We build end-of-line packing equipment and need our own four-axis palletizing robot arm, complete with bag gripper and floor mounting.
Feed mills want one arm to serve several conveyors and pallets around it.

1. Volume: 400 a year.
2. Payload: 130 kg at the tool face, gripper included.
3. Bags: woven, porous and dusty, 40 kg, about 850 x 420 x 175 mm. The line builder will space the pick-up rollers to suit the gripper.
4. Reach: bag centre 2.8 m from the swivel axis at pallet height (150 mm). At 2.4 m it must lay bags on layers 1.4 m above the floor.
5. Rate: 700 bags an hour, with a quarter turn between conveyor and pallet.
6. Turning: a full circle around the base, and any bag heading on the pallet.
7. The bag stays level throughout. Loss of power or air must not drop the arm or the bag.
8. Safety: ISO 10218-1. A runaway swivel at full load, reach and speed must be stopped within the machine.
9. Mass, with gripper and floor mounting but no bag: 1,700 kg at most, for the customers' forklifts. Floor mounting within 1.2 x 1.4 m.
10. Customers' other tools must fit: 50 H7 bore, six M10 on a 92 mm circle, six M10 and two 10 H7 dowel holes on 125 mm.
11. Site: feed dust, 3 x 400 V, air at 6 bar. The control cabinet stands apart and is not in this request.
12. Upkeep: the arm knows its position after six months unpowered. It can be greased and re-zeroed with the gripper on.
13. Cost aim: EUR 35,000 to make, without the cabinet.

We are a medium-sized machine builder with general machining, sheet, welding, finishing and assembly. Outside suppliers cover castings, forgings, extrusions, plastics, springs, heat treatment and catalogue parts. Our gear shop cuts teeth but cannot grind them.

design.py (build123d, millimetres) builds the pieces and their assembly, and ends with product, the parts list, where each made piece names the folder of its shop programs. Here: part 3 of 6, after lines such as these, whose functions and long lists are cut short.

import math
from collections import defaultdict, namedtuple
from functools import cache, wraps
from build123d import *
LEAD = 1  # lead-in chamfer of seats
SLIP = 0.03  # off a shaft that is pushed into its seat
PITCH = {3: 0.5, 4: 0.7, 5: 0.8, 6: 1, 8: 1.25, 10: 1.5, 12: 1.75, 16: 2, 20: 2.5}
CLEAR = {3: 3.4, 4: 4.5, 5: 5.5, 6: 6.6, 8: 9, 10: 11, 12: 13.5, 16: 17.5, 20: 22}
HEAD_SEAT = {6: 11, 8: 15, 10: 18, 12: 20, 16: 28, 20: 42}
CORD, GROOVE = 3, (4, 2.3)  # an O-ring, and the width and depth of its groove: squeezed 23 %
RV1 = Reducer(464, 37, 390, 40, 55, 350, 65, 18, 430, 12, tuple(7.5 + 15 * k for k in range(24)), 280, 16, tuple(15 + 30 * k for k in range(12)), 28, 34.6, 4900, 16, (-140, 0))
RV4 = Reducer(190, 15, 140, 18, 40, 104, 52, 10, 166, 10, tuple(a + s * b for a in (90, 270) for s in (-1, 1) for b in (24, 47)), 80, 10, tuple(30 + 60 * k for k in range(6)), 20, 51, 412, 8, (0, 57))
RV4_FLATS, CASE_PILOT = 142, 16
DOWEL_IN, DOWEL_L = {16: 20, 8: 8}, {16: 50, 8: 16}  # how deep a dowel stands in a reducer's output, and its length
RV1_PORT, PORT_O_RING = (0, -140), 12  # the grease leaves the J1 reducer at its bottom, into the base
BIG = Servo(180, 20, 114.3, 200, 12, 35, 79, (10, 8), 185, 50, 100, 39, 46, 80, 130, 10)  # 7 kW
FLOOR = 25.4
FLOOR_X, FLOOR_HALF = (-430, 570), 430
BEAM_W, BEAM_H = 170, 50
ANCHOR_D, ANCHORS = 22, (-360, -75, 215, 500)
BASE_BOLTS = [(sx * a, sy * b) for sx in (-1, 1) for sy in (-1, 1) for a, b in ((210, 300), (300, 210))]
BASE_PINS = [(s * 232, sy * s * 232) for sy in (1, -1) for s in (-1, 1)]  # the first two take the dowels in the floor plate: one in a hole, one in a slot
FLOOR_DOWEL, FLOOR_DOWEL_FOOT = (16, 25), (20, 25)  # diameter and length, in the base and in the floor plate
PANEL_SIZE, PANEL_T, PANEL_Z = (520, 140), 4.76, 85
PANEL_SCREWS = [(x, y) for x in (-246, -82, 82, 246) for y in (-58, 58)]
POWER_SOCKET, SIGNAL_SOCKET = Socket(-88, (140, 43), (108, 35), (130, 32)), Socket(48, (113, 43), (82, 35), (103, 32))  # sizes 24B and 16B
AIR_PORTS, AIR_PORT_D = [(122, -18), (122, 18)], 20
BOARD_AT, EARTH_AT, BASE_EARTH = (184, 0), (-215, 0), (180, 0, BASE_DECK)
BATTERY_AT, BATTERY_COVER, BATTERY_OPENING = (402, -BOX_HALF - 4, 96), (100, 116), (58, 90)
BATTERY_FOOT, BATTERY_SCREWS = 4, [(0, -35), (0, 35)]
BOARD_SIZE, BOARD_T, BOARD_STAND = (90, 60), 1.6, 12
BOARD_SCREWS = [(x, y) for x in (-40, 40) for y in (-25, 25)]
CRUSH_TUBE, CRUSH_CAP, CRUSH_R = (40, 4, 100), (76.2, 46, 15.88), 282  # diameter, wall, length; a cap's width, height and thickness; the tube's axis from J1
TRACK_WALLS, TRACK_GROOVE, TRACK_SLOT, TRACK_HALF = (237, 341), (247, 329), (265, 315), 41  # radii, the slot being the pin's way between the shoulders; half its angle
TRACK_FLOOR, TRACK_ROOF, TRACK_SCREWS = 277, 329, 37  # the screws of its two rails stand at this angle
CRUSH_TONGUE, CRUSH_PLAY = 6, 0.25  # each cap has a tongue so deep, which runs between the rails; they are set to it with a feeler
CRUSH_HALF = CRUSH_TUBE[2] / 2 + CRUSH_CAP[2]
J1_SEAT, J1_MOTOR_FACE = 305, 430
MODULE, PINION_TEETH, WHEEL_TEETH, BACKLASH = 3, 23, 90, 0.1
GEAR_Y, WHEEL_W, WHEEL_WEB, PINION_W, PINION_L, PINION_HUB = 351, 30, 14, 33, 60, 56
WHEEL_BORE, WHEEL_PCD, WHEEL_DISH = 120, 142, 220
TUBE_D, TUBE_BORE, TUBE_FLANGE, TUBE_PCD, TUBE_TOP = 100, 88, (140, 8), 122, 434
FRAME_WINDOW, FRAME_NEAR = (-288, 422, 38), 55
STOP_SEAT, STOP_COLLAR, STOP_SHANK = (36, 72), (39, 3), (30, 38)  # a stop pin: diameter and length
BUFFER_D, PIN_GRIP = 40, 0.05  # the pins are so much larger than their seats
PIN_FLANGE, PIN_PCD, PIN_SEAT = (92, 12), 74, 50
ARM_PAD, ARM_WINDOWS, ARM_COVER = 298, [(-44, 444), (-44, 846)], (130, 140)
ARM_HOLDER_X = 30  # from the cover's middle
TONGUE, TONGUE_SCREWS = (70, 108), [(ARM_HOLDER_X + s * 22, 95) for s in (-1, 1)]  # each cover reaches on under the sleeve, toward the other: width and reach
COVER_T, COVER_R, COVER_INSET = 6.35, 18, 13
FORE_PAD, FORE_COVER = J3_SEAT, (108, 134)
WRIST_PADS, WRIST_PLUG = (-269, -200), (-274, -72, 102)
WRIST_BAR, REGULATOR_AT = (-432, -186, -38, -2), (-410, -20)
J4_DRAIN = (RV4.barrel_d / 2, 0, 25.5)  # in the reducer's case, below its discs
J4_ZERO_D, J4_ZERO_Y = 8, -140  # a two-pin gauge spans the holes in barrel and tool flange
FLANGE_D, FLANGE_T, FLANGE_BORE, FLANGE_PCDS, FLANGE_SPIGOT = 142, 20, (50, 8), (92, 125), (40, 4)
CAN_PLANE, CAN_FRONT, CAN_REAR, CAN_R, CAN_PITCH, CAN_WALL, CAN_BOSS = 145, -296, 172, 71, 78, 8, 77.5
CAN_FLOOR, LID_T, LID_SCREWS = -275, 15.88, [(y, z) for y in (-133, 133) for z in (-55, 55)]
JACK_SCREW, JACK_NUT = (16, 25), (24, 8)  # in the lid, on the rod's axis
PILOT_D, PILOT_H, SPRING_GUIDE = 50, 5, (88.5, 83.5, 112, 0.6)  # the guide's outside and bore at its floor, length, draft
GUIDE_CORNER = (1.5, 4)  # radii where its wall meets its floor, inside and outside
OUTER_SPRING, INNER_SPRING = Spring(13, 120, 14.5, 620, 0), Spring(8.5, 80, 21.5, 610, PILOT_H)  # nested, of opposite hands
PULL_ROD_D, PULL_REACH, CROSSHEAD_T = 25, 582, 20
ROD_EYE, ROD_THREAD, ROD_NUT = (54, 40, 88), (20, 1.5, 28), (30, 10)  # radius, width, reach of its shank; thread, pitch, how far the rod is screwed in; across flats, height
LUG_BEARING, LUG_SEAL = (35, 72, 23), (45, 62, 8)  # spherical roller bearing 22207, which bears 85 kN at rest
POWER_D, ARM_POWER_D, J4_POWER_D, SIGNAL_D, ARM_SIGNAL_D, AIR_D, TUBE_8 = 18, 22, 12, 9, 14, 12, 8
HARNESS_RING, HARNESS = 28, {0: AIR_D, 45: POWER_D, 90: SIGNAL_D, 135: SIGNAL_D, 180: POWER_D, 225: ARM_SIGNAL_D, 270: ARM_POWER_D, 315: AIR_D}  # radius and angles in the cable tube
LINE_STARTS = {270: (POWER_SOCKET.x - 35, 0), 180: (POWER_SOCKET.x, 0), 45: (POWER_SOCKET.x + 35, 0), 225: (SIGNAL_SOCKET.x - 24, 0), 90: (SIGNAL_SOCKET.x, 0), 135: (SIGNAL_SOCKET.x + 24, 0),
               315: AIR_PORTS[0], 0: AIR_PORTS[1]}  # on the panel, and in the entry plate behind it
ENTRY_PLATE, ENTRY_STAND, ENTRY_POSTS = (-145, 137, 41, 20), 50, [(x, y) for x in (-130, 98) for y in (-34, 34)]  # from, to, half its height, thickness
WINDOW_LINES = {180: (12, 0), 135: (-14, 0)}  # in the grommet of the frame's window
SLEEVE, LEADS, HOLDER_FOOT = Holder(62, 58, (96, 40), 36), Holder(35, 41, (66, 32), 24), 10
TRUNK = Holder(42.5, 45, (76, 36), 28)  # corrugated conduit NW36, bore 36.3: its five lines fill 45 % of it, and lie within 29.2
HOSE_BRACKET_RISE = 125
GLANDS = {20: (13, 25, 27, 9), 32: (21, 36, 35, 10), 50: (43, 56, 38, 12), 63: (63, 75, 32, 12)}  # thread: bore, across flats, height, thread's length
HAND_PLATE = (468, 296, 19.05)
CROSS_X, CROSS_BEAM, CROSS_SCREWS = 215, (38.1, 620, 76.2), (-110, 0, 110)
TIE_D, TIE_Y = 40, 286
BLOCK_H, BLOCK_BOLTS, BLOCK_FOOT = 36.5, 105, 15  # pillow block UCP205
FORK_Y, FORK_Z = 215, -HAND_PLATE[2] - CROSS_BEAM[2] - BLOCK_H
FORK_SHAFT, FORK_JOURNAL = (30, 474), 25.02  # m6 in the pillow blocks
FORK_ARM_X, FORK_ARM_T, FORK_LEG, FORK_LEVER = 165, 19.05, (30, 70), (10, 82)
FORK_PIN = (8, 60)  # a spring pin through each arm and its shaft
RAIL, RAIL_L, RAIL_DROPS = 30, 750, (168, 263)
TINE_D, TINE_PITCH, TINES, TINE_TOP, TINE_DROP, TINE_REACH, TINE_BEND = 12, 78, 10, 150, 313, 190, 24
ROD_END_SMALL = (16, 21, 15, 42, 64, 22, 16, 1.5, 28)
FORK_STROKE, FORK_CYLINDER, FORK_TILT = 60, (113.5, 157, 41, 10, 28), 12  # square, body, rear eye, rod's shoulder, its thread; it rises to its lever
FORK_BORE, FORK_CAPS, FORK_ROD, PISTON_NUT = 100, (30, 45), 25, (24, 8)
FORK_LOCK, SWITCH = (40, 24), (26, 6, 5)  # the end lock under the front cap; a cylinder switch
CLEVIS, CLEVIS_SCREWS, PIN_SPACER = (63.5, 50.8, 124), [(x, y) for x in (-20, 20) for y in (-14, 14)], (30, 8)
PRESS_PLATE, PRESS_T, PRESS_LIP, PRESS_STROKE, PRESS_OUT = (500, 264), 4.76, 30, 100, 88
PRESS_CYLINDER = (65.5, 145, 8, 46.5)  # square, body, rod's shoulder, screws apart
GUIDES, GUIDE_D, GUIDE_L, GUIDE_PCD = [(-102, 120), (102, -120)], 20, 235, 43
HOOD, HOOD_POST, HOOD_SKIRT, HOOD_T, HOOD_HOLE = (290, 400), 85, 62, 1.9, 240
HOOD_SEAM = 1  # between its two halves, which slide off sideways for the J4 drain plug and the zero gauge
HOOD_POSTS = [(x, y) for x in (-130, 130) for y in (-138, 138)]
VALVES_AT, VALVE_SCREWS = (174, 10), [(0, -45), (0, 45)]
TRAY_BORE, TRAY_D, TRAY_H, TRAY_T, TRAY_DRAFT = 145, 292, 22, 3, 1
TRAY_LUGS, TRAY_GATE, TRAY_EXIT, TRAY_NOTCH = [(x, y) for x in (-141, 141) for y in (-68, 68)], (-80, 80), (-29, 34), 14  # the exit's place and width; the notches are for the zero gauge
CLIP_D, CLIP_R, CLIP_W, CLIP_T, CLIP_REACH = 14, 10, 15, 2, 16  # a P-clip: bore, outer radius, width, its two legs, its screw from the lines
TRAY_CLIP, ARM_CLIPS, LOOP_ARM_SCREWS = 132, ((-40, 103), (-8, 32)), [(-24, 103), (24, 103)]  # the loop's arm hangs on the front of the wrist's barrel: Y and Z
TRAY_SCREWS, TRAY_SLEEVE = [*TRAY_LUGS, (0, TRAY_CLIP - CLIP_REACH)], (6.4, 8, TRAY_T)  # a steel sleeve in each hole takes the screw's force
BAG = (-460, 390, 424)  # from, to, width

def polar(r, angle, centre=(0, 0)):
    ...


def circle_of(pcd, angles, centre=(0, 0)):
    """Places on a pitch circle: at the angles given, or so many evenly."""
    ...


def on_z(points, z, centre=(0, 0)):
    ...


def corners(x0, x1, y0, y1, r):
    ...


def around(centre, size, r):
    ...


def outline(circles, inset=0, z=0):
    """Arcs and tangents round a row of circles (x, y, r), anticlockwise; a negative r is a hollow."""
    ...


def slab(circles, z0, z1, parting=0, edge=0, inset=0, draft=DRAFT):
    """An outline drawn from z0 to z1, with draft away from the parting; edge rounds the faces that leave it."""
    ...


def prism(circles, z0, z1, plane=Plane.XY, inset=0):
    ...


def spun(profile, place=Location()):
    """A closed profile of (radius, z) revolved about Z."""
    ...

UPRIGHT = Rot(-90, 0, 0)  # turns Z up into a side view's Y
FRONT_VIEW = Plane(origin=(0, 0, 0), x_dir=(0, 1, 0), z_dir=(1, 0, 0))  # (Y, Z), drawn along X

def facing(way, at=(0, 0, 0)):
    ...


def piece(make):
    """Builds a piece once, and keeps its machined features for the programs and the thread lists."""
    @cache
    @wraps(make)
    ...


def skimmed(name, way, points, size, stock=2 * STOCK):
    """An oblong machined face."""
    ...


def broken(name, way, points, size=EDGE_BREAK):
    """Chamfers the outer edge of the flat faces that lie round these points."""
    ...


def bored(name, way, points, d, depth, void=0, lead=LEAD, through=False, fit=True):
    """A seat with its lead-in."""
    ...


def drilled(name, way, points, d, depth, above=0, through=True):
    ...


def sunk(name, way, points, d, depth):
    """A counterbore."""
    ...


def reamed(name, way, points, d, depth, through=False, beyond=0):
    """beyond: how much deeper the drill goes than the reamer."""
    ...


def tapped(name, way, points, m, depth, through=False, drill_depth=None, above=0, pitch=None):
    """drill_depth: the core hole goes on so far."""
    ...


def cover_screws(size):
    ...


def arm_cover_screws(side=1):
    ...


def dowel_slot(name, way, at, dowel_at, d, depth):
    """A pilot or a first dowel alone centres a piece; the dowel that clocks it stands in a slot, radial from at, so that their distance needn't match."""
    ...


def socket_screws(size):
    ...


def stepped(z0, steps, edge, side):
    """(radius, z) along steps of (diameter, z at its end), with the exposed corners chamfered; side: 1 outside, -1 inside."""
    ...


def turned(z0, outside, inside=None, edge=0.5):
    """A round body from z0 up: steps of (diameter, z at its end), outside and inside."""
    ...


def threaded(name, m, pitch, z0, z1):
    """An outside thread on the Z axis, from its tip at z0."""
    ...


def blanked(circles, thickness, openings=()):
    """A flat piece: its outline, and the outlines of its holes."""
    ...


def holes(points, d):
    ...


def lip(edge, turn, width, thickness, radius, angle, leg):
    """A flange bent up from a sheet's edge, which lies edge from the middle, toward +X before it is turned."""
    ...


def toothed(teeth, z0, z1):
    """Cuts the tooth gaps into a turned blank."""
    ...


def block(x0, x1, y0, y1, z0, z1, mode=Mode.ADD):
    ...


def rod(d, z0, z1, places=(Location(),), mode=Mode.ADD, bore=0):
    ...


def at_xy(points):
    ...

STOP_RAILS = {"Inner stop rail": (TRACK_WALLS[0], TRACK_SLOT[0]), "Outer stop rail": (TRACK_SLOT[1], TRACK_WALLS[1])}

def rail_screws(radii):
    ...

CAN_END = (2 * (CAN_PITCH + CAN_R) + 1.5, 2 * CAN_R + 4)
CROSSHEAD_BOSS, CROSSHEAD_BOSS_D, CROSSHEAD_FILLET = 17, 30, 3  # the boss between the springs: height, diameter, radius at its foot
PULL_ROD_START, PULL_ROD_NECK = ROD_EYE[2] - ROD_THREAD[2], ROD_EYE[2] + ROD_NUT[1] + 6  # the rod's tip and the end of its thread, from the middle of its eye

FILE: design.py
PULL_ROD_SHOULDER = PULL_REACH - CROSSHEAD_BOSS


@piece
def make_pull_rod():
    """Z runs from the rod end's bearing to the rear. A tommy bar in its cross hole, which stays ahead of the wiper, holds it while crosshead and nut are tightened."""
    (m, pitch, deep), rear = ROD_THREAD, PULL_REACH + CROSSHEAD_T - 1
    with BuildPart() as bar:
        turned(PULL_ROD_START, [(m, PULL_ROD_NECK), (17.5, PULL_ROD_NECK + 4), (PULL_ROD_D - 2 * SLIP, PULL_ROD_SHOULDER), (16, PULL_ROD_SHOULDER + 6), (20, rear)], edge=1.2)
        drilled("tommy bar", "+X", [(PULL_ROD_D / 2, 0, PULL_ROD_NECK + 15)], 8, PULL_ROD_D)
        threaded("rod end", m, pitch, PULL_ROD_START, PULL_ROD_NECK)
        threaded("crosshead", 20, PITCH[20], rear, PULL_ROD_SHOULDER + 6)
    return bar.part


@piece
def make_balancer_spring(size=OUTER_SPRING):
    with BuildPart() as spring:
        rod(size.d, 0, SPRING_FITTED - 2 * size.seat, bore=size.d - 2 * size.wire)
    return spring.part


def make_inner_spring():
    return make_balancer_spring(INNER_SPRING)


@piece
def make_spring_guide():
    """A moulded cup that keeps both springs straight and apart; the inner one stands on its floor."""
    outside, bore, length, draft = SPRING_GUIDE
    wall = lambda d, z: (d / 2 + z * math.tan(math.radians(draft)), z)
    with BuildPart() as guide:
        add(spun([wall(PILOT_D + 1, 0), wall(outside, 0), wall(outside, length - LEAD), wall(outside - 2 * LEAD, length), wall(bore, length), wall(bore, PILOT_H), wall(PILOT_D + 1, PILOT_H)]))
        for radius, z in zip(GUIDE_CORNER, (PILOT_H, 0)):
            fillet(guide.edges().filter_by(GeomType.CIRCLE).filter_by_position(Axis.Z, z - 0.01, z + 0.01).sort_by(SortBy.RADIUS)[-1], radius)
    return guide.part


@piece
def make_loop_tray():
    """Moulded; the loop slides on its floor, hub and wall."""
    hub, wall, lean = TRAY_BORE / 2, TRAY_D / 2, TRAY_H * math.tan(math.radians(TRAY_DRAFT))
    gaps = [((0, -wall + 40), (TRAY_NOTCH, 100)), ((TRAY_EXIT[0], wall), (TRAY_EXIT[1], 40))]
    with BuildPart() as tray:
        add(spun([(hub, 0), (wall, 0), (wall - lean, TRAY_H), (wall - TRAY_T + lean, TRAY_H), (wall - TRAY_T, TRAY_T + 1), (wall - TRAY_T - 1, TRAY_T),
                  (hub + TRAY_T + 1, TRAY_T), (hub + TRAY_T, TRAY_T + 1), (hub + TRAY_T - lean, TRAY_H), (hub + lean, TRAY_H)]))
        add([slab([(x, y, 8), (0.88 * x, 0.88 * y, 11)], 0, TRAY_T, draft=TRAY_DRAFT) for x, y in TRAY_LUGS])
        add([slab(around(*gap, 2), TRAY_T + 1.5, TRAY_H + 1, TRAY_H + 1, draft=TRAY_DRAFT) for gap in gaps], mode=Mode.SUBTRACT)
        rod(TRAY_SLEEVE[1], 0, TRAY_T, [Pos(*p) for p in TRAY_SCREWS], Mode.SUBTRACT)
    return tray.part


@piece
def make_cable_tube():
    """z = 0 is the J1 output face."""
    top = TUBE_TOP - J1_SEAT + RV1.face
    with BuildPart() as tube:
        turned(-TUBE_FLANGE[1], [(TUBE_FLANGE[0], 0), (TUBE_D, top)], [(TUBE_BORE, top)], edge=1.5)
        drilled("flange screws", "-Z", on_z(circle_of(TUBE_PCD, 4), -TUBE_FLANGE[1]), CLEAR[6], TUBE_FLANGE[1])
    return tube.part


@piece
def make_centre_gear():
    with BuildPart() as gear:
        turned(0, [(MODULE * (WHEEL_TEETH + 2), WHEEL_W)], [(WHEEL_BORE, WHEEL_WEB), (WHEEL_DISH, WHEEL_W)])
        drilled("sleeve screws", "+Z", on_z(circle_of(WHEEL_PCD, 6), WHEEL_WEB), CLEAR[8], WHEEL_WEB)
        toothed(WHEEL_TEETH, 0, WHEEL_W)
    return gear.part


KEY_RISE = 3  # of a motor's key over its shaft
PINION_SCREW_Z = (PINION_W + PINION_L) / 2


@piece
def make_pinion():
    with BuildPart() as gear:
        turned(0, [(MODULE * (PINION_TEETH + 2), PINION_W), (PINION_HUB, PINION_L)], [(BIG.shaft_d, PINION_L)])
        block(0, BIG.shaft_d / 2 + KEY_RISE + 0.3, -BIG.key[0] / 2, BIG.key[0] / 2, 0, PINION_L, Mode.SUBTRACT)  # keyway DIN 6885
        tapped("set screw", "-X", [(-PINION_HUB / 2, 0, PINION_SCREW_Z)], 8, (PINION_HUB - BIG.shaft_d) / 2 + 1, through=True)
        toothed(PINION_TEETH, 0, PINION_W)
    return gear.part


FLANGE_DOWELS = circle_of(FLANGE_PCDS[1], (30, 210))


@piece
def make_tool_flange():
    fixing = on_z(circle_of(RV4.out_pcd, RV4.out_angles), 0)
    with BuildPart() as flange:
        turned(0, [(FLANGE_D, FLANGE_T), (FLANGE_SPIGOT[0] - SLIP, FLANGE_T + FLANGE_SPIGOT[1])], [FLANGE_BORE, (0, FLANGE_T + FLANGE_SPIGOT[1])])
        drilled("fixing screws", "-Z", fixing, CLEAR[10], FLANGE_T)
        sunk("screw heads", "-Z", fixing, HEAD_SEAT[10], 11)
        tapped("tool screws", "-Z", on_z([p for pcd in FLANGE_PCDS for p in circle_of(pcd, 6)], 0), 10, 15, drill_depth=FLANGE_T + 1)
        reamed("tool dowels", "-Z", on_z(FLANGE_DOWELS, 0), 10, 12, beyond=2)
        dowel_slot("J4", "-Z", (0, 0, 0), RV4.dowel_at, RV4.dowel_d, FLANGE_T)
        reamed("J4 zero", "-Y", [(0, -FLANGE_D / 2, FLANGE_T / 2)], J4_ZERO_D, 10)
    return flange.part


@piece
def make_fork_shaft(journal=FORK_JOURNAL):
    shoulder = CROSS_X - PILLOW_BLOCK_SHORT
    with BuildPart() as shaft:
        turned(-FORK_SHAFT[1] / 2, [(journal, -shoulder), (FORK_SHAFT[0] - 2 * SLIP, shoulder), (journal, FORK_SHAFT[1] / 2)], edge=1)
        drilled("cross pins", "+X", [(FORK_SHAFT[0] / 2, 0, s * FORK_ARM_X) for s in (-1, 1)], FORK_PIN[0], FORK_SHAFT[0])
    return shaft.part


@piece
def make_tie_bar():
    half = CROSS_X - CROSS_BEAM[0] / 2
    with BuildPart() as bar:
        turned(-half, [(TIE_D, half)], edge=1)
        tapped("screw", "+Z", [(0, 0, half)], 10, 26)
        tapped("screw", "-Z", [(0, 0, -half)], 10, 26)
    return bar.part


@piece
def make_guide_rod():
    with BuildPart() as bar:
        turned(0, [(GUIDE_D, GUIDE_L)], edge=1)
        tapped("screw", "-Z", [(0, 0, 0)], 10, 20)
    return bar.part


# ================================================================ Plate, sheet and bar
@piece
def make_floor_plate():
    with BuildPart() as plate:
        blanked(corners(*FLOOR_X, -FLOOR_HALF, FLOOR_HALF, 5), FLOOR)
        broken("top", "+Z", [(0, 0, FLOOR)])
        tapped("base bolts", "+Z", on_z(BASE_BOLTS, FLOOR), 20, FLOOR, through=True)
        reamed("base dowels", "+Z", on_z(BASE_PINS[:2], FLOOR), FLOOR_DOWEL_FOOT[0], FLOOR, through=True)
    return plate.part


@piece
def make_floor_beam():
    with BuildPart() as beam:
        block(*FLOOR_X, -BEAM_W / 2, BEAM_W / 2, 0, BEAM_H)
        drilled("anchors", "+Z", [(x, 0, BEAM_H) for x in ANCHORS], ANCHOR_D, BEAM_H)
    return beam.part

@piece
def make_connector_panel():
    sockets = [around((size.x, 0), size.cut, 3) for size in (POWER_SOCKET, SIGNAL_SOCKET)]
    with BuildPart() as panel:
        blanked(around((0, 0), PANEL_SIZE, 8), PANEL_T, sockets + holes(PANEL_SCREWS, CLEAR[6] + 0.4) + holes(AIR_PORTS, AIR_PORT_D + 0.5))
        tapped("socket screws", "+Z", [p for size in (POWER_SOCKET, SIGNAL_SOCKET) for p in on_z(socket_screws(size), PANEL_T, (size.x, 0))], 4, PANEL_T, through=True)
        tapped("entry plate posts", "+Z", on_z(ENTRY_POSTS, PANEL_T), 6, PANEL_T, through=True)
        tapped("earth stud", "+Z", [(*EARTH_AT, PANEL_T)], 6, PANEL_T, through=True)
        drilled("board standoffs", "+Z", on_z(BOARD_SCREWS, PANEL_T, BOARD_AT), 4.2, PANEL_T)
    return panel.part


@piece
def make_battery_cover():
    with BuildPart() as cover:
        blanked(around((0, 0), BATTERY_COVER, 12), PANEL_T, holes(cover_screws(BATTERY_COVER), CLEAR[6] + 0.4))
        tapped("battery screws", "+Z", on_z(BATTERY_SCREWS, PANEL_T), 4, PANEL_T, through=True)
    return cover.part


@piece
def make_crush_tube():
    d, wall, length = CRUSH_TUBE
    with BuildPart() as tube:
        rod(d, -length / 2, length / 2, bore=d - 2 * wall)
    return tube.part


@piece
def make_crush_cap():
    """Welded on each end of the crush tube; it slides on the two rails. X points to J1, Y down."""
    width, high, thick = CRUSH_CAP
    inner, outer = (round(CRUSH_R - math.sqrt(r ** 2 - along ** 2), 1) for r, along in ((TRACK_SLOT[0] + CRUSH_PLAY, CRUSH_TUBE[2] / 2), (TRACK_SLOT[1] - CRUSH_PLAY, CRUSH_HALF)))
    rebate = (30, 40)
    with BuildPart() as cap:
        block(-width / 2, width / 2, -high / 2, high / 2 + CRUSH_TONGUE, 0, thick)
        skimmed("rebates", "+Y", [(x, high / 2, thick / 2) for x in (inner + rebate[0] / 2, outer - rebate[0] / 2)], rebate, CRUSH_TONGUE)
    return cap.part


@piece
def make_stop_rail(radii):
    """Closes one side of the stop track from below."""
    inner, outer = radii
    ends = [(*polar((inner + outer + 1) / 2, 180 + s * (TRACK_SCREWS + 0.5)), (outer - inner) / 2) for s in (-1, 1)]
    with BuildPart() as rail:
        blanked([ends[0], (0, 0, outer), ends[1], (0, 0, -inner)], COVER_T, holes(rail_screws(radii), CLEAR[6] + 0.4))
    return rail.part


def make_inner_stop_rail():
    return make_stop_rail(STOP_RAILS["Inner stop rail"])


def make_outer_stop_rail():
    return make_stop_rail(STOP_RAILS["Outer stop rail"])


WRIST_BAR_SCREWS = [(x, y) for x in WRIST_PADS for y in (-30, -10)]
REGULATOR_SCREWS = [(-11, 0), (11, 0)]


@piece
def make_wrist_bar():
    """Carries the gripper's air regulator."""
    with BuildPart() as bar:
        blanked(corners(*WRIST_BAR, 5), PANEL_T, holes(WRIST_BAR_SCREWS + [(REGULATOR_AT[0] + x, REGULATOR_AT[1] + y) for x, y in REGULATOR_SCREWS], CLEAR[6]))
    return bar.part


LOOP_CLIP_SCREW = (ARM_CLIPS[1][0], ARM_CLIPS[1][1] + CLIP_REACH)


@piece
def make_loop_arm():
    """Leads the loop down from the wrist, through the hood's opening."""
    (y0, z0), (y1, z1) = ARM_CLIPS
    with BuildPart() as arm:
        blanked([(y1 - 8, z1 - 2, 6), (y1 + 8, z1 - 2, 6), (*LOOP_ARM_SCREWS[1], 10), (y0, z0, 10)], PANEL_T, holes(LOOP_ARM_SCREWS, CLEAR[6]))
        tapped("clip screw", "+Z", [(*LOOP_CLIP_SCREW, PANEL_T)], 6, PANEL_T, through=True)
    return arm.part


@piece
def make_battery_board():
    with BuildPart() as board:
        blanked(around((0, 0), BOARD_SIZE, 2), BOARD_T, holes(BOARD_SCREWS, 3.2))
    return board.part


@piece
def make_arm_cover():
    """The upper one is turned over."""
    body, tongue = around((0, 0), ARM_COVER, COVER_R), corners(ARM_HOLDER_X - TONGUE[0] / 2, ARM_HOLDER_X + TONGUE[0] / 2, 0, TONGUE[1], 10)
    with BuildPart() as cover:
        blanked([*body[:2], *tongue[2:], (tongue[3][0] - 18, ARM_COVER[1] / 2 + 8, -8), body[3]], COVER_T, holes(arm_cover_screws(), CLEAR[6] + 0.4))
        tapped("holder screws", "+Z", [(ARM_HOLDER_X, s * SLEEVE.screws, COVER_T) for s in (-1, 1)], 6, COVER_T, through=True)
    return cover.part


@piece
def make_forearm_cover(holder=False):
    with BuildPart() as cover:
        blanked(around((0, 0), FORE_COVER, COVER_R), COVER_T, holes(cover_screws(FORE_COVER), CLEAR[6] + 0.4))
        if holder:
            tapped("holder screws", "+Z", [(s * TRUNK.screws, 0, COVER_T) for s in (-1, 1)], 6, COVER_T, through=True)
    return cover.part


def make_trunk_cover():
    """On the forearm's far side; it carries the trunk's holder."""
    return make_forearm_cover(True)


@piece
def make_hose_bracket():
    """Lies under the screws of the rocker's front pin."""
    rise = HOSE_BRACKET_RISE
    with BuildPart() as bracket:
        blanked([(0, 0, 48), (100, 66, -66), (38, rise, 14), (34, rise + 10, 12), (-34, rise + 10, 12), (-38, rise, 14), (-100, 66, -66)], COVER_T, holes(circle_of(PIN_PCD, 6), CLEAR[8]))
        tapped("holder screws", "+Z", [(s * SLEEVE.screws, rise, COVER_T) for s in (-1, 1)], 6, COVER_T, through=True)
    return bracket.part


@piece
def make_balancer_lid():
    """Takes the springs' 9.1 kN on its jack screw, at 100 MPa."""
    with BuildPart() as lid:
        blanked(around((0, 0), (2 * (CAN_PITCH + CAN_R), CAN_END[1] - 2), 14), LID_T)
        drilled("screws", "+Z", on_z(LID_SCREWS, LID_T), CLEAR[10], LID_T)
        drilled("vents", "+Z", [(s * CAN_PITCH, 0, LID_T) for s in (-1, 1)], 8, LID_T)
        tapped("jack screw", "+Z", [(0, 0, LID_T)], JACK_SCREW[0], LID_T, through=True)
    return lid.part


FORK_REACH = sum(FORK_CYLINDER[1:4]) + FORK_STROKE + PISTON_NUT[1] + ROD_END_SMALL[4]  # from eye to eye, with the fork shut
CYLINDER_X = -FORK_ARM_X + FORK_ARM_T / 2 + PIN_SPACER[1] + ROD_END_SMALL[1] / 2
CLEVIS_Y, CLEVIS_Z = polar(-FORK_REACH, FORK_TILT, (FORK_Y + FORK_LEVER[0], FORK_Z + FORK_LEVER[1]))
PRESS_SCREWS = [(sx * PRESS_CYLINDER[3] / 2, sy * PRESS_CYLINDER[3] / 2) for sx in (-1, 1) for sy in (-1, 1)]


@piece
def make_gripper_plate():
    length, width, t = HAND_PLATE
    clevises = [p for s in (-1, 1) for p in on_z(CLEVIS_SCREWS, 0, (s * CYLINDER_X, s * CLEVIS_Y))]
    with BuildPart() as plate:
        block(-length / 2, length / 2, -width / 2, width / 2, -t, 0)
        drilled("flange screws", "+Z", on_z(circle_of(FLANGE_PCDS[1], 6), 0), CLEAR[10], t)
        reamed("flange dowel", "+Z", on_z(FLANGE_DOWELS[:1], 0), 10, t, through=True)
        dowel_slot("flange", "+Z", (0, 0, 0), FLANGE_DOWELS[1], 10, t)
        drilled("beam screws", "+Z", [(s * CROSS_X, y, 0) for s in (-1, 1) for y in CROSS_SCREWS], CLEAR[10], t)
        drilled("clevis screws", "+Z", clevises, CLEAR[10], t)
        sunk("clevis screw heads", "+Z", clevises, HEAD_SEAT[10], 11)
        drilled("press cylinder screws", "+Z", on_z(PRESS_SCREWS, 0), CLEAR[8], t)
        sunk("screw heads", "+Z", on_z(PRESS_SCREWS, 0), HEAD_SEAT[8], 9)
        drilled("guide rods", "+Z", on_z(GUIDES, 0), GUIDE_D + 2, t)
        drilled("room for the tray's gate", "+Z", on_z([TRAY_GATE], 0), CLEAR[10], t)
        tapped("guide screws", "+Z", [p for g in GUIDES for p in on_z(circle_of(GUIDE_PCD, 4), 0, g)], 5, t, through=True)
        tapped("posts, tray and valves", "+Z", on_z([*HOOD_POSTS, *TRAY_LUGS, (0, TRAY_CLIP - CLIP_REACH)], 0) + on_z(VALVE_SCREWS, 0, VALVES_AT), 6, t, through=True)
    return plate.part


@piece
def make_cross_beam():
    w, length, h = CROSS_BEAM
    with BuildPart() as beam:
        block(-w / 2, w / 2, -length / 2, length / 2, -h, 0)
        tapped("plate screws", "+Z", [(0, y, 0) for y in CROSS_SCREWS], 10, 26)
        tapped("pillow block screws", "-Z", [(0, s * FORK_Y + k * BLOCK_BOLTS / 2, -h) for s in (-1, 1) for k in (-1, 1)], 10, 22)
        drilled("tie bar screws", "+X", [(w / 2, s * TIE_Y, -h / 2) for s in (-1, 1)], CLEAR[10], w)
    return beam.part


@piece
def make_clevis_block():
    """A fork cylinder's rear eye lies in its slot, on a screw through both cheeks."""
    (across, along, high), slot, eye = CLEVIS, ROD_END_SMALL[1] + 0.2, CLEVIS_Z + HAND_PLATE[2]
    with BuildPart() as clevis:
        block(-across / 2, across / 2, -along / 2, along / 2, -high, 0)
        skimmed("slot", "-Z", [(0, 0, 58 - high)], (slot, along + 40), 58)
        tapped("plate screws", "+Z", on_z(CLEVIS_SCREWS, 0), 10, 25)
        drilled("eye screw", "+X", [(across / 2, 0, eye)], ROD_END_SMALL[0], (across - slot) / 2)
        tapped("eye screw", "-X", [(-across / 2, 0, eye)], 16, (across - slot) / 2, through=True)
    return clevis.part


FORK_FOOT = RAIL_DROPS[1] + RAIL / 2 + 2
FORK_ARM_OUTLINE = [(0, 0, 32), (-10, -76, -40), (FORK_LEG[0] + 4, 4 - FORK_FOOT, 4), (FORK_LEG[1] - 4, 4 - FORK_FOOT, 4), (FORK_LEG[1] - 60, -40, 60), (*FORK_LEVER, 20)]


@piece
def make_fork_arm():
    """X points away from the bag, Y up."""
    half = FORK_ARM_T / 2
    with BuildPart() as arm:
        extrude(Face(outline(FORK_ARM_OUTLINE, z=-half)), amount=FORK_ARM_T, dir=(0, 0, 1))
        bored("shaft", "+Z", [(0, 0, half)], FORK_SHAFT[0], FORK_ARM_T, lead=0.5, through=True)
        tapped("rod end", "+Z", [(*FORK_LEVER, half)], 16, FORK_ARM_T, through=True)
        drilled("cross pin", "-X", [(-32, 0, 0)], FORK_PIN[0], 32 + FORK_LEG[1] - 9)
        drilled("rail screws", "+X", [(FORK_LEG[1], -y, 0) for y in RAIL_DROPS], CLEAR[8], FORK_LEG[1] - FORK_LEG[0])
    return arm.part


TINE_XS = [TINE_PITCH * (k - (TINES - 1) / 2) for k in range(TINES)]


@piece
def make_tine_rail():
    with BuildPart() as rail:
        block(-RAIL_L / 2, RAIL_L / 2, -RAIL / 2, RAIL / 2, -RAIL / 2, RAIL / 2)
        drilled("tines", "+Z", [(x, 0, RAIL / 2) for x in TINE_XS], TINE_D + 0.2, RAIL)
        tapped("tine screws", "+Y", [(x, RAIL / 2, 0) for x in TINE_XS], 6, (RAIL - TINE_D) / 2 + 1, through=True)
        tapped("arm screws", "+Y", [(s * FORK_ARM_X, RAIL / 2, 0) for s in (-1, 1)], 8, 20)
    return rail.part


@piece
def make_tine():
    """Hangs from its top at the origin, and reaches in along -Y."""
    drop = TINE_DROP - TINE_TOP
    with BuildPart() as tine:
        with BuildLine(Plane.YZ) as path:
            FilletPolyline((0, 0), (0, -drop), (-TINE_REACH, -drop), radius=TINE_BEND)
        with BuildSketch():
            Circle(TINE_D / 2)
        sweep(path=path.line)
        chamfer([f.outer_wire().edge() for f in tine.faces().filter_by(GeomType.PLANE)], 1)
    return tine.part


PRESS_BEND = (5, 30)  # inner radius, angle
PRESS_LIP_L = 2 * (CROSS_X - 20)  # the lips end short of the pillow blocks, whose screws go in from below
PRESS_HOLES = holes([(0, 0), *GUIDES], CLEAR[10])


@piece
def make_press_plate():
    with BuildPart() as plate:
        with BuildSketch():
            Rectangle(*PRESS_PLATE)
            with Locations((0, 0), *GUIDES):
                Circle(CLEAR[10] / 2, mode=Mode.SUBTRACT)
        extrude(amount=PRESS_T)
        add([lip(PRESS_PLATE[1] / 2, turn, PRESS_LIP_L, PRESS_T, *PRESS_BEND, PRESS_LIP) for turn in (90, 270)])
    return plate.part


HOOD_BEND, HOOD_RELIEF = 2, 2
HOOD_FLAT = (HOOD[0] - 2 * (HOOD_BEND + HOOD_T), HOOD[1] - 2 * (HOOD_BEND + HOOD_T))
HOOD_LEG = HOOD_SKIRT - HOOD_BEND - HOOD_T
HOOD_SKIRTS = [(0, HOOD_FLAT[0] / 2, HOOD_SEAM / 2, HOOD_FLAT[1] / 2 - HOOD_RELIEF), (90, HOOD_FLAT[1] / 2, HOOD_RELIEF - HOOD_FLAT[0] / 2, HOOD_FLAT[0] / 2 - HOOD_RELIEF),
               (180, HOOD_FLAT[0] / 2, HOOD_RELIEF - HOOD_FLAT[1] / 2, -HOOD_SEAM / 2)]  # the way each looks, its edge from the middle, from, to


@piece
def make_valve_hood():
    """One of its two halves, drawn on its back."""
    with BuildPart() as hood:
        with BuildSketch():
            with Locations((0, HOOD_SEAM / 2)):
                Rectangle(HOOD_FLAT[0], (HOOD_FLAT[1] - HOOD_SEAM) / 2, align=(Align.CENTER, Align.MIN))
            Circle(HOOD_HOLE / 2, mode=Mode.SUBTRACT)
            with Locations(*HOOD_POSTS[1::2]):
                Circle(CLEAR[6] / 2 + 0.2, mode=Mode.SUBTRACT)
        extrude(amount=HOOD_T)
        add([Rot(0, 0, turn) * Pos(0, (start + end) / 2) * lip(edge, 0, end - start, HOOD_T, HOOD_BEND, 90, HOOD_LEG) for turn, edge, start, end in HOOD_SKIRTS])
    return hood.part


# ================================================================ Bought parts
def hexagon(af, z0, z1, mode=Mode.ADD):
    add(Solid.extrude(Face(Wire.make_polygon(on_z(circle_of(af / math.cos(math.pi / 6), 6), z0))), (0, 0, z1 - z0)), mode=mode)


SOCKET_HEAD = {3: (5.5, 2.5), 4: (7, 3), 5: (8.5, 4), 6: (10, 5), 8: (13, 6), 10: (16, 8), 12: (18, 10), 16: (24, 14)}  # across, key
BUTTON_HEAD = {6: (10.5, 3.3, 4), 10: (17.5, 5.5, 6)}  # across, high, key


def shank(m, length):
    return [(0, -length), (m / 2 - min(0.6, 0.12 * m), -length), (m / 2, min(0.6, 0.12 * m) - length), (m / 2, 0)]


@piece
def make_screw(standard, m, length):
    with BuildPart() as screw:
        if standard == "ISO4762":
            across, key = SOCKET_HEAD[m]
            add(spun([*shank(m, length), (across / 2, 0), (across / 2, 0.9 * m), (0.44 * across, m), (0, m)]))
            hexagon(key, 0.45 * m, m, Mode.SUBTRACT)
        elif standard == "ISO7380":
            across, high, key = BUTTON_HEAD[m]
            add(spun([*shank(m, length), (across / 2, 0), (across / 2, 0.15 * high), (0.42 * across, 0.55 * high), (0.24 * across, high), (0, high)]))
            hexagon(key, 0.4 * high, high, Mode.SUBTRACT)
        elif standard == "ISO4026":
            add(spun([*shank(m, length), (0, 0)]))
            hexagon(m / 2, -0.45 * m, 0, Mode.SUBTRACT)
        else:
            add(spun([*shank(m, length), (0, 0)]))
            hexagon(1.5 * m, 0, 0.625 * m)
    return screw.part


@piece
def make_nut(m, af, high):
    with BuildPart() as nut:
        hexagon(af, 0, high)
        rod(m, 0, high, mode=Mode.SUBTRACT)
    return nut.part


@piece
def make_washer(bore, outside, thick):
    with BuildPart() as washer:
        rod(outside, 0, thick, bore=bore)
    return washer.part


@piece
def make_dowel(d, length):
    with BuildPart() as dowel:
        add(spun([(0, 0), (d / 2 - 1, 0), (d / 2, 1), (d / 2, length - 1), (d / 2 - 1, length), (0, length)]))
    return dowel.part


@piece
def make_lip_seal(shaft, outside, width, lip=0.5):
    """Drawn free, with its lip and its rim as far into shaft and seat as they are pressed."""
    a, b = shaft / 2, outside / 2 + 0.1
    with BuildPart() as seal:
        add(spun([(a + 1, 0), (b, 0), (b, width), (b - 2, width), (b - 2, 2), (a + 2.5, 2), (a + 2.5, width - 1), (a - lip, width - 2.5), (a + 1, width - 4)]))
    return seal.part


@piece
def make_o_ring(bore):
    with BuildPart() as seal:
        Torus((bore + CORD) / 2, CORD / 2)
    return seal.part


@piece
def make_drain_plug():
    """DIN 906: its taper seals in the thread."""
    with BuildPart() as plug:
        add(spun([*shank(10, 8), (0, 0)]))
        hexagon(5, -4, 0, Mode.SUBTRACT)
    return plug.part


def raceway(size):
    """Radii of a taper roller bearing's outer raceway, at the ring's back and at its front."""
    bore, outside, total, inner, outer = size
    return outside / 2 - 0.21 * (outside - bore), outside / 2 - 0.21 * (outside - bore) + outer / 4


@piece
def make_cup(size):
    back, front = raceway(size)
    with BuildPart() as cup:
        add(spun([(back, 0), (size[1] / 2 - 1, 0), (size[1] / 2, 1), (size[1] / 2, size[4]), (front, size[4])]))
    return cup.part


@piece
def make_cone(size):
    """The inner ring with its set of rollers."""
    bore, outside, total, inner, outer = size
    back, front = raceway(size)
    start, rib = total - inner, bore / 2 + 0.13 * (outside - bore)
    with BuildPart() as cone:
        add(spun([(bore / 2, start), (rib, start), (rib, start + 2), (back + (start + 2) / 4 - 0.04, start + 2), (front - 0.04, outer), (rib + 4, total - 3), (rib + 4, total), (bore / 2 + 1, total), (bore / 2, total - 1)]))
    return cone.part


LUG_RACEWAY = 33  # radius of the sphere in the outer ring


@piece
def make_lug_outer_ring():
    bore, outside, width = LUG_BEARING
    with BuildPart() as race:
        turned(-width / 2, [(outside, width / 2)], edge=1)
        Sphere(LUG_RACEWAY + SLIP, mode=Mode.SUBTRACT)
    return race.part


@piece
def make_lug_inner_ring():
    """With its two rows of rollers."""
    bore, outside, width = LUG_BEARING
    with BuildPart() as race:
        Sphere(LUG_RACEWAY)
        rod(outside, 2 - width / 2, width / 2 - 2, mode=Mode.INTERSECT, bore=bore + 4)
        turned(-width / 2, [(LUG_SEAL[0], width / 2)], [(bore, width / 2)])
    return race.part


@piece
def make_flanged_bush(bore, outside, length, flange, thick):
    with BuildPart() as bush:
        add(spun([(bore / 2, -length), (outside / 2 - 0.5, -length), (outside / 2 + 0.025, 1 - length), (outside / 2 + 0.025, 0), (flange / 2, 0), (flange / 2, thick), (bore / 2, thick)]))
    return bush.part


def main_bearings(unit):
    """Where a reducer's two angular-contact bearings begin."""
    return 8 - unit.back, unit.front - 10 - unit.ring


@piece
def make_reducer_case(unit):
    bore, (rear, front) = unit.out_d / 2 + 8, main_bearings(unit)
    with BuildPart() as case:
        add(spun([(bore, -unit.back), (unit.barrel_d / 2 - 1.5, -unit.back), (unit.barrel_d / 2 - 1.5, -CASE_PILOT - 1), (unit.barrel_d / 2 - SLIP, -CASE_PILOT), (unit.barrel_d / 2 - SLIP, 0), (unit.flange_d / 2, 0), (unit.flange_d / 2, unit.flange),
                  (unit.barrel_d / 2, unit.flange), (unit.barrel_d / 2, unit.front - 1), (unit.barrel_d / 2 - 1, unit.front), (bore, unit.front), (bore, front), (bore - 8, front), (bore - 8, rear + unit.ring), (bore, rear + unit.ring)]))
        rod(CLEAR[unit.case_m], 0, unit.flange, at_xy(circle_of(unit.case_pcd, unit.case_angles)), Mode.SUBTRACT)
        rod(unit.barrel_d, (-CASE_PILOT - GROOVE[0]) / 2, (GROOVE[0] - CASE_PILOT) / 2, mode=Mode.SUBTRACT, bore=unit.barrel_d - 2 * GROOVE[1])
        if unit is RV4:
            block(-RV4_FLATS / 2, RV4_FLATS / 2, -unit.flange_d, unit.flange_d, -unit.back, unit.front, Mode.INTERSECT)
            tapped("drain", "+X", [J4_DRAIN], 10, 11, through=True, pitch=1)
    return case.part


@piece
def make_main_bearing(unit):
    with BuildPart() as bearing:
        rod(unit.out_d + 16, 0, unit.ring, bore=unit.out_d - 24 + 0.1)
    return bearing.part


INPUT_D, INPUT_END = 160, 28  # the J1 reducer's hollow input


@piece
def make_reducer_output(unit, room):
    """The carrier with its discs and crankshafts; room: (diameter, z at its end) for the input, from the motor's side."""
    r, (rear, front) = unit.out_d / 2, main_bearings(unit)
    bore = stepped(-unit.back, room, 0, -1)
    with BuildPart() as output:
        add(spun([(r - 4, -unit.back), (r - 4, rear - 0.05), (r - 12, rear - 0.05), (r - 12, rear + unit.ring + 1), (r - 0.5, rear + unit.ring + 1), (r - 0.5, front - 1), (r - 12, front - 1), (r - 12, front + unit.ring + 0.05),
                  (r, front + unit.ring + 0.05), (r, unit.front + 1), *([(r - SLIP, unit.front + 1), (r - SLIP, unit.face - 1), (r - 1, unit.face)] if unit is not RV4 else [(65, unit.front + 1), (65, unit.face)]), *bore[::-1]]))
        tapped("output screws", "+Z", on_z(circle_of(unit.out_pcd, unit.out_angles), unit.face), unit.out_m, unit.out_depth, drill_depth=unit.out_depth + 0.5)
        bored("dowel", "+Z", [(unit.dowel_at[0], -unit.dowel_at[1], unit.face)], unit.dowel_d, DOWEL_IN[unit.dowel_d], lead=0.5)
        if unit is RV1:
            tapped("tube screws", "+Z", on_z(circle_of(TUBE_PCD, 4), unit.face), 6, 16)
            port = [Pos(RV1_PORT[0], -RV1_PORT[1])]
            rod(8, -unit.back, unit.face, port, Mode.SUBTRACT)
            rod(PORT_O_RING + 2 * GROOVE[0], unit.face - GROOVE[1], unit.face, port, Mode.SUBTRACT, bore=PORT_O_RING)
    return output.part


@piece
def make_input_sleeve():
    top = J1_SEAT - GEAR_Y
    with BuildPart() as sleeve:
        add(spun([(53, top - 10), (WHEEL_BORE / 2 - SLIP, top - 10), (WHEEL_BORE / 2 - SLIP, top), (INPUT_D / 2, top), (INPUT_D / 2, 0), (INPUT_D / 2 + 8, 0), (INPUT_D / 2 + 8, INPUT_END), (53, INPUT_END)]))
        tapped("gear screws", "-Z", on_z(circle_of(WHEEL_PCD, 6), top), 8, 20)
    return sleeve.part


def gear_hub(motor):
    return motor.shaft_d + 20


@piece
def make_input_gear(motor, tip):
    """A reducer's own input gear, in the motor's frame: keyed, and drawn against the shaft's end by a screw through it. tip: how far it reaches from the motor's face."""
    with BuildPart() as gear:
        rod(gear_hub(motor), -motor.shaft - 6, -18)
        rod(motor.shaft_d - 3, -tip, -motor.shaft - 6)
        rod(motor.shaft_d + SLIP, -motor.shaft, 0, mode=Mode.SUBTRACT)
        rod(CLEAR[motor.end_m], -tip, 0, mode=Mode.SUBTRACT)
        block(0, motor.shaft_d / 2 + KEY_RISE + 0.3, -motor.key[0] / 2, motor.key[0] / 2, -motor.shaft, 0, Mode.SUBTRACT)
    return gear.part


def octagon(af, z0, z1):
    add(Solid.extrude(Face(Wire.make_polygon(on_z(circle_of(af / math.cos(math.pi / 8), [22.5 + 45 * k for k in range(8)]), z0))), (0, 0, z1 - z0)))


def power_socket(motor):
    return facing("+X", (motor.square / 2 + 10, 0, motor.body - 36))


def encoder_socket(motor):
    return facing("+X", (motor.encoder_d / 2 + 6, 0, motor.body + motor.brake + motor.encoder / 2))


def motor_bearings(motor):
    return 4, motor.body - 22


ENCODER_PLUG_D, ENCODER_PLUG_L, PLUG_THREAD = 22, 56, 10


@piece
def make_motor_stator(motor):
    half = motor.square / 2
    with BuildPart() as stator:
        add(prism(around((0, 0), (motor.square, motor.square), 9), 0, motor.flange))
        rod(motor.spigot_d - SLIP, -4, 0)
        octagon(motor.square - 6, motor.flange, motor.body)
        block(half - 4, half + 10, -0.6 * motor.plug_d, 0.6 * motor.plug_d, motor.body - 36 - 0.6 * motor.plug_d, motor.body - 36 + 0.6 * motor.plug_d)
        rod(motor.plug_d - 6, 0, PLUG_THREAD, [power_socket(motor)])
        rod(CLEAR[motor.m], 0, motor.flange, at_xy(circle_of(motor.pcd, (45, 135, 225, 315))), Mode.SUBTRACT)
        add(spun([(0, -4), *stepped(-4, [(motor.shaft_d + 0.2, 4), (2.2 * motor.shaft_d, 22), (0.6 * motor.square, motor.body - 22), (2.2 * motor.shaft_d, motor.body - 4), (motor.shaft_d + 1, motor.body)], 0, -1), (0, motor.body)]), mode=Mode.SUBTRACT)
    return stator.part


@piece
def make_motor_rotor(motor):
    """Shaft, magnets, brake disc and code disc."""
    d, end = motor.shaft_d, motor.body + motor.brake
    with BuildPart() as rotor:
        turned(-motor.shaft, [(d, 22.05), (d + 8, 34), (0.6 * motor.square - 1.6, motor.body - 34), (d + 8, motor.body - 22.05), (d, motor.body + 6), (0.7 * motor.square, motor.body + 14), (d - 8, end + 8), (0.6 * motor.encoder_d, end + 10)])
        block(0, d / 2 + KEY_RISE, -motor.key[0] / 2, motor.key[0] / 2, 4 - motor.shaft, -22)  # parallel key DIN 6885
        tapped("shaft's end", "-Z", [(0, 0, -motor.shaft)], motor.end_m, 28)
    return rotor.part


@piece
def make_motor_bearing(motor):
    with BuildPart() as bearing:
        rod(2.2 * motor.shaft_d, 0, 18, bore=motor.shaft_d + 0.06)
    return bearing.part


@piece
def make_motor_brake(motor):
    with BuildPart() as brake:
        octagon(motor.square - 8, motor.body, motor.body + motor.brake)
        rod(0.7 * motor.square + 4, motor.body, motor.body + 14.3, mode=Mode.SUBTRACT)
        rod(motor.shaft_d, motor.body, motor.body + motor.brake, mode=Mode.SUBTRACT)
    return brake.part


@piece
def make_motor_encoder(motor):
    start = motor.body + motor.brake
    with BuildPart() as encoder:
        rod(motor.encoder_d, start, start + motor.encoder)
        fillet(encoder.edges().group_by(Axis.Z)[-1], 6)
        rod(ENCODER_PLUG_D, -10, 0, [encoder_socket(motor)])
        rod(ENCODER_PLUG_D - 6, 0, PLUG_THREAD, [encoder_socket(motor)])
        rod(0.6 * motor.encoder_d + 6, start, start + 11, mode=Mode.SUBTRACT)
    return encoder.part


@piece
def make_plug(d, length):
    """A keyed circular plug with its coupling nut."""
    with BuildPart() as plug:
        add(spun([(d / 2 - 3, 0), (d / 2, 0), (d / 2, 18), (d / 2 - 2, 20), (d / 2 - 2, length - 12), (d / 2 - 5, length), (0, length), (0, PLUG_THREAD + 1), (d / 2 - 3, PLUG_THREAD + 1)]))
    return plug.part


@piece
def make_stop_buffer():
    with BuildPart() as buffer:
        turned(STOP_COLLAR[1], [(BUFFER_D, STOP_SHANK[1])], [(STOP_SHANK[0] - 0.6, STOP_SHANK[1])], edge=1)
    return buffer.part


def ball_radius(size):
    return math.hypot(size[0] / 2 + 2.5, size[1] / 2)


@piece
def make_rod_end(size):
    """The bore lies along Z, the shank along +X."""
    bore, ball, width, eye, reach, neck, m, pitch, deep = size
    along = facing("+X")
    with BuildPart() as end:
        rod(eye, -width / 2, width / 2)
        add(spun([(0, 0.4 * eye), (width / 2 - 0.5, 0.4 * eye), (neck / 2, 0.72 * eye), (neck / 2, reach), (0, reach)], along))
        add(along * Solid.extrude(Face(Wire.make_polygon(on_z(circle_of((neck + 1) / math.cos(math.pi / 6), 6), reach - m / 2))), (0, 0, m / 2)))
        Sphere(ball_radius(size) + SLIP, mode=Mode.SUBTRACT)
        tapped("rod", "+X", [(reach, 0, 0)], m, deep, through=True, pitch=pitch)
    return end.part


@piece
def make_rod_end_ball(size):
    with BuildPart() as ball:
        Sphere(ball_radius(size))
        rod(size[3], -size[1] / 2, size[1] / 2, mode=Mode.INTERSECT, bore=size[0])
    return ball.part


@piece
def make_hose_holder(size):
    """The hose runs along X."""
    half = size.screws - 14
    with BuildPart() as holder:
        add(prism(around((0, 0), size.foot, 8), 0, HOLDER_FOOT))
        add(prism([(-size.d / 5, HOLDER_FOOT, 6), (size.d / 5, HOLDER_FOOT, 6), (0, size.height, 0.63 * size.d)], -half, half, FRONT_VIEW))
        add(prism([(0, size.height, size.d / 2 + 0.5)], -half, half, FRONT_VIEW), mode=Mode.SUBTRACT)
        rod(CLEAR[6], 0, HOLDER_FOOT, at_xy([(s * size.screws, 0) for s in (-1, 1)]), Mode.SUBTRACT)
    return holder.part


@piece
def make_junction_box(size, rise, screws, entries):
    """Screwed down through its wells; rise: its middle above that of the seat."""
    rim = around((0, rise), size[:2], 12)
    with BuildPart() as box:
        add(slab(rim, 0, size[2], edge=4))
        add(prism(rim, size[2] - 8, size[2] - 7, inset=-1) - prism(rim, 0, size[2], inset=3.5), mode=Mode.SUBTRACT)  # the lid's seam
        for m, way, at in entries:
            rod(GLANDS[m][1] + 2, -12, 0, [facing(way, at)])
        for m, way, at in entries:
            tapped("gland", way, [at], m, GLANDS[m][3], through=True, pitch=1.5)
        rod(CLEAR[6], 0, COVER_T, at_xy(screws), Mode.SUBTRACT)
        rod(13, COVER_T, size[2], at_xy(screws), Mode.SUBTRACT)
    return box.part


@piece
def make_gland(m):
    bore, af, high, length = GLANDS[m]
    with BuildPart() as gland:
        add(spun([(0, -length), (m / 2, -length), (m / 2, 0), (0.46 * af, 0), (0.46 * af, 0.85 * high), (bore / 2 + 2, high), (0, high)]))
        hexagon(af, 0, 0.24 * high)
        hexagon(af, 0.4 * high, 0.75 * high)
        rod(bore, 3, high, mode=Mode.SUBTRACT)
        rod(min(bore, m - 7), -length, 3, mode=Mode.SUBTRACT)
    return gland.part


@piece
def make_entry_plate():
    """Two halves that grip each line in a rubber insert."""
    start, end, half, thick = ENTRY_PLATE
    with BuildPart() as plate:
        add(prism(corners(start, end, -half, half, 5), -thick, 0))
        for angle, d in HARNESS.items():
            rod(d, -thick, 0, at_xy([LINE_STARTS[angle]]), Mode.SUBTRACT)
        rod(CLEAR[6], -thick, 0, at_xy(ENTRY_POSTS), Mode.SUBTRACT)
    return plate.part


@piece
def make_window_grommet():
    """Grips the two leads of J2; z = 0 is the frame's face."""
    with BuildPart() as grommet:
        turned(-12, [(2 * FRAME_WINDOW[2] - 2, 0), (2 * FRAME_WINDOW[2] + 8, 5)], edge=1.5)
        for angle, at in WINDOW_LINES.items():
            rod(HARNESS[angle], -12, 5, at_xy([at]), Mode.SUBTRACT)
    return grommet.part


@piece
def make_line_clip():
    """The lines run along X through the origin; its legs lie CLIP_R under them, and point to +Y."""
    with BuildPart() as clip:
        add(prism([(0, 0, CLIP_R)], -CLIP_W / 2, CLIP_W / 2, FRONT_VIEW))
        block(-CLIP_W / 2, CLIP_W / 2, 0, CLIP_REACH + CLIP_W / 2, -CLIP_R, CLIP_T - CLIP_R)
        add(prism([(0, 0, CLIP_D / 2)], -CLIP_W, CLIP_W, FRONT_VIEW), mode=Mode.SUBTRACT)
        rod(CLEAR[6], -CLIP_R, 0, [Pos(0, CLIP_REACH)], Mode.SUBTRACT)
    return clip.part


REGULATOR, REGULATOR_PORTS = (40, 40), (-27, -62)


@piece
def make_air_regulator():
    """Hangs behind the wrist's bar; its two ports look along -Z, and its gauge to the front."""
    width, depth = REGULATOR
    with BuildPart() as unit:
        add(prism(corners(-width / 2, width / 2, -76, 12, 4), -depth, 0))
        rod(30, 12, 34, [Pos(0, 0, -depth / 2) * UPRIGHT])
        rod(36, width / 2, width / 2 + 14, [facing("-X", (0, -40, -depth / 2))])
        for d, y in zip((AIR_D, TUBE_8), REGULATOR_PORTS):
            rod(d + 7, -depth - 10, -depth, [Pos(0, y)])
        tapped("fixing", "+Z", on_z(REGULATOR_SCREWS, 0), 6, 14)
    return unit.part


TERMINAL_L, TERMINAL_WIRE = 26.5, 4  # from the stud to the sleeve's end; the wire's height


@piece
def make_ring_terminal():
    with BuildPart() as terminal:
        rod(12, 0, 1)
        block(0, 14, -2.8, 2.8, 0, 1)
        rod(2 * TERMINAL_WIRE - 0.2, 13, TERMINAL_L, [facing("+X", (0, 0, TERMINAL_WIRE))])
        rod(6.4, 0, 1, mode=Mode.SUBTRACT)
    return terminal.part


@piece
def make_panel_socket(size):
    """Heavy-duty bulkhead housing with its insert and locking pegs."""
    length, width = size.cut
    with BuildPart() as socket:
        add(prism(around((0, 0), size.flange, 3), 0, 4))
        add(prism(around((0, 0), (length + 8, width + 4), 4), 4, 28))
        add(prism(around((0, 0), (length - 4, width - 4), 3), -20, 0))
        add(prism(around((0, 0), (length, width - 4), 3), 18, 28), mode=Mode.SUBTRACT)
        add([prism([(0, s * 22, 5)], 12, 22) for s in (-1, 1)])
        rod(CLEAR[4], 0, 4, at_xy(socket_screws(size)), Mode.SUBTRACT)
    return socket.part


@piece
def make_air_bulkhead():
    with BuildPart() as union:
        rod(AIR_PORT_D, -PANEL_T - 22, 14)
        hexagon(24, 0, 6)
        rod(12, -PANEL_T - 22, 14, mode=Mode.SUBTRACT)
    return union.part


@piece
def make_battery():
    with BuildPart() as pack:
        add(prism(around((0, 0), (34, 82), 4), 0, BATTERY_FOOT))
        add(slab(around((0, 0), (34, 56), 8), BATTERY_FOOT, 54, edge=3))
        rod(CLEAR[4], 0, BATTERY_FOOT, at_xy(BATTERY_SCREWS), Mode.SUBTRACT)
    return pack.part


PORT_D = 16.66  # G3/8
FORK_PORTS = [FORK_CYLINDER[2] + FORK_CAPS[0] / 2, FORK_CYLINDER[2] + FORK_CYLINDER[1] - FORK_CAPS[1] / 2]
FORK_SWITCHES, SWITCH_GROOVE = [FORK_CYLINDER[2] + FORK_CAPS[0] + x for x in (11, 11 + FORK_STROKE)], 32

@piece
def make_fork_cylinder():
    """A compact cylinder with its spherical rear eye at the origin; the rod points along +X, ports and switches to +Z."""
    square, body, eye, shoulder, thread = FORK_CYLINDER
    front, half, along = eye + body, ROD_END_SMALL[2] / 2, [facing("+X")]
    with BuildPart() as cylinder:
        add(prism(around((0, 0), (square, square), 12), eye, front, FRONT_VIEW))
        add(prism([(0, 0, ROD_END_SMALL[3] / 2), (eye, -22, 5), (eye, 22, 5)], -half, half))
        rod(FORK_LOCK[0], square / 2, square / 2 + FORK_LOCK[1], [facing("-Y", (FORK_PORTS[1], 0, 0))])
        for x in FORK_SWITCHES:
            block(x - SWITCH[0] / 2, x + SWITCH[0] / 2, SWITCH_GROOVE - SWITCH[1] / 2, SWITCH_GROOVE + SWITCH[1] / 2, square / 2, square / 2 + SWITCH[2])
        rod(FORK_BORE, eye + FORK_CAPS[0], front - FORK_CAPS[1], along, Mode.SUBTRACT)
        rod(FORK_ROD + 0.1, eye + FORK_CAPS[0], front, along, Mode.SUBTRACT)
        Sphere(ball_radius(ROD_END_SMALL) + SLIP, mode=Mode.SUBTRACT)
        tapped("ports", "+Z", [(x, 0, square / 2) for x in FORK_PORTS], PORT_D, 12, through=True, pitch=1.337)
    return cylinder.part


@piece
def make_fork_piston():
    """Drawn out, in the cylinder's frame."""
    square, body, eye, shoulder, thread = FORK_CYLINDER
    start, end = eye + FORK_CAPS[0] + FORK_STROKE, eye + body + shoulder + FORK_STROKE
    with BuildPart() as piston:
        add(spun([(0, start), *stepped(start, [(FORK_BORE - 0.1, eye + body - FORK_CAPS[1]), (FORK_ROD, end), (ROD_END_SMALL[6], end + thread)], 0.5, 1), (0, end + thread)], facing("+X")))
    return piston.part


PRESS_PORT_D, PRESS_PORTS = 9.73, (8.2, PRESS_CYLINDER[1] - 8.2)  # G1/8
PRESS_SWITCHES = (23, 23 + PRESS_OUT)  # drawn in, and on a bag


@piece
def make_press_cylinder():
    square, body, shoulder, apart = PRESS_CYLINDER
    with BuildPart() as cylinder:
        add(prism(around((0, 0), (square, square), 6.5), 0, body))
        for z in PRESS_SWITCHES:
            block(square / 2, square / 2 + SWITCH[2], -SWITCH[1] / 2, SWITCH[1] / 2, z - SWITCH[0] / 2, z + SWITCH[0] / 2)
        rod(50, 16, body - 16, mode=Mode.SUBTRACT)
        rod(16.1, 16, body, mode=Mode.SUBTRACT)
        tapped("fixing", "-Z", on_z(PRESS_SCREWS, 0), 8, 16, through=True)
        tapped("ports", "+Y", [(0, square / 2, z) for z in PRESS_PORTS], PRESS_PORT_D, 7, through=True, pitch=0.907)
    return cylinder.part


@piece
def make_press_piston():
    """Drawn in."""
    square, body, shoulder, apart = PRESS_CYLINDER
    with BuildPart() as piston:
        turned(16, [(49.9, body - 16 - PRESS_STROKE), (16, body + shoulder)])
        tapped("load", "+Z", [(0, 0, body + shoulder)], 10, 18, through=True)
    return piston.part


FITTING_H = 21


@piece
def make_air_fitting(d, length, af):
    with BuildPart() as fitting:
        rod(d, -length, 0)
        hexagon(af, 0, 6)
        rod(13.8, 6, FITTING_H - 2.5)
        rod(12, FITTING_H - 2.5, FITTING_H)  # release collar
        rod(TUBE_8 + 0.2, 2.5, FITTING_H, mode=Mode.SUBTRACT)
        rod(6, -length, 2.5, mode=Mode.SUBTRACT)
    return fitting.part


@piece
def make_guide_bush():
    """Long flanged linear ball bush for a rod of 20."""
    with BuildPart() as bush:
        turned(0, [(54, 8), (32, 80)], [(GUIDE_D + 0.04, 80)])
        rod(CLEAR[5], 0, 8, at_xy(circle_of(GUIDE_PCD, 4)), Mode.SUBTRACT)
    return bush.part


@piece
def make_hood_post(length=HOOD_POST):
    with BuildPart() as post:
        hexagon(10, 0, length)
        rod(6, -10, 0)
        tapped("screw", "+Z", [(0, 0, length)], 6, 14, through=True)
    return post.part


VALVES = (46, 110, 44)


@piece
def make_valve_island():
    with BuildPart() as valves:
        add(prism(around((0, 0), VALVES[:2], 2), 0, 25))
        add([prism(around((0, y), (VALVES[0] - 4, 22), 2), 25, VALVES[2]) for y in (-24, 0, 24)])
        rod(CLEAR[6], 0, 25, at_xy(VALVE_SCREWS), Mode.SUBTRACT)
    return valves.part


PRESS_Z = -HAND_PLATE[2] - PRESS_CYLINDER[1] - PRESS_CYLINDER[2] - PRESS_OUT - PRESS_T  # underside of the press plate
BAG_Z = FORK_Z - TINE_DROP + TINE_D / 2


@piece
def make_bag():
    """A filled pillow bag, flat where tines and press plate hold it."""
    start, end, width = BAG
    high = PRESS_Z - BAG_Z
    rows = [(0, 10, -20, -8), (25, 56, -16, -4), (80, 112, -11, 0), (170, 156, -5, 2), (290, high + 6, 0, 2)]  # from the seam: height, sag, more width
    rows = [(start + x, *r) for x, *r in rows] + [(end - x, *r) for x, *r in rows[::-1]]
    with BuildPart() as bag:
        add(Solid.make_loft([FRONT_VIEW * outline(around((0, high / 2 + sag), (width - 4 + more, h), 0.46 * h), z=x) for x, h, sag, more in rows]))
        block(start - 1, end + 1, -width, width, 0, high, Mode.INTERSECT)
        rod(BUTTON_HEAD[10][0] + 6, high - 7, high, at_xy([(0, 0), *GUIDES]), Mode.SUBTRACT)
    return bag.part


# ---- Grease nipple DIN 71412 A
GREASE_NIPPLE_D = 10  # thread, major diameter
GREASE_NIPPLE_DEEP = 5.5  # length of the thread
GREASE_NIPPLE_AF = 11  # hexagon, across flats
GREASE_NIPPLE_BODY = 3  # height of the hexagon
GREASE_NIPPLE_ANGLE = 0  # the head's lean from the thread's axis
GREASE_NIPPLE_Z = 3  # height at which the head's axis leaves the thread's
GREASE_NIPPLE_OUT = 0  # along the head's axis to its foot
GREASE_NIPPLE_HEAD = 6.5  # diameter of the head's bead, which the coupler grips
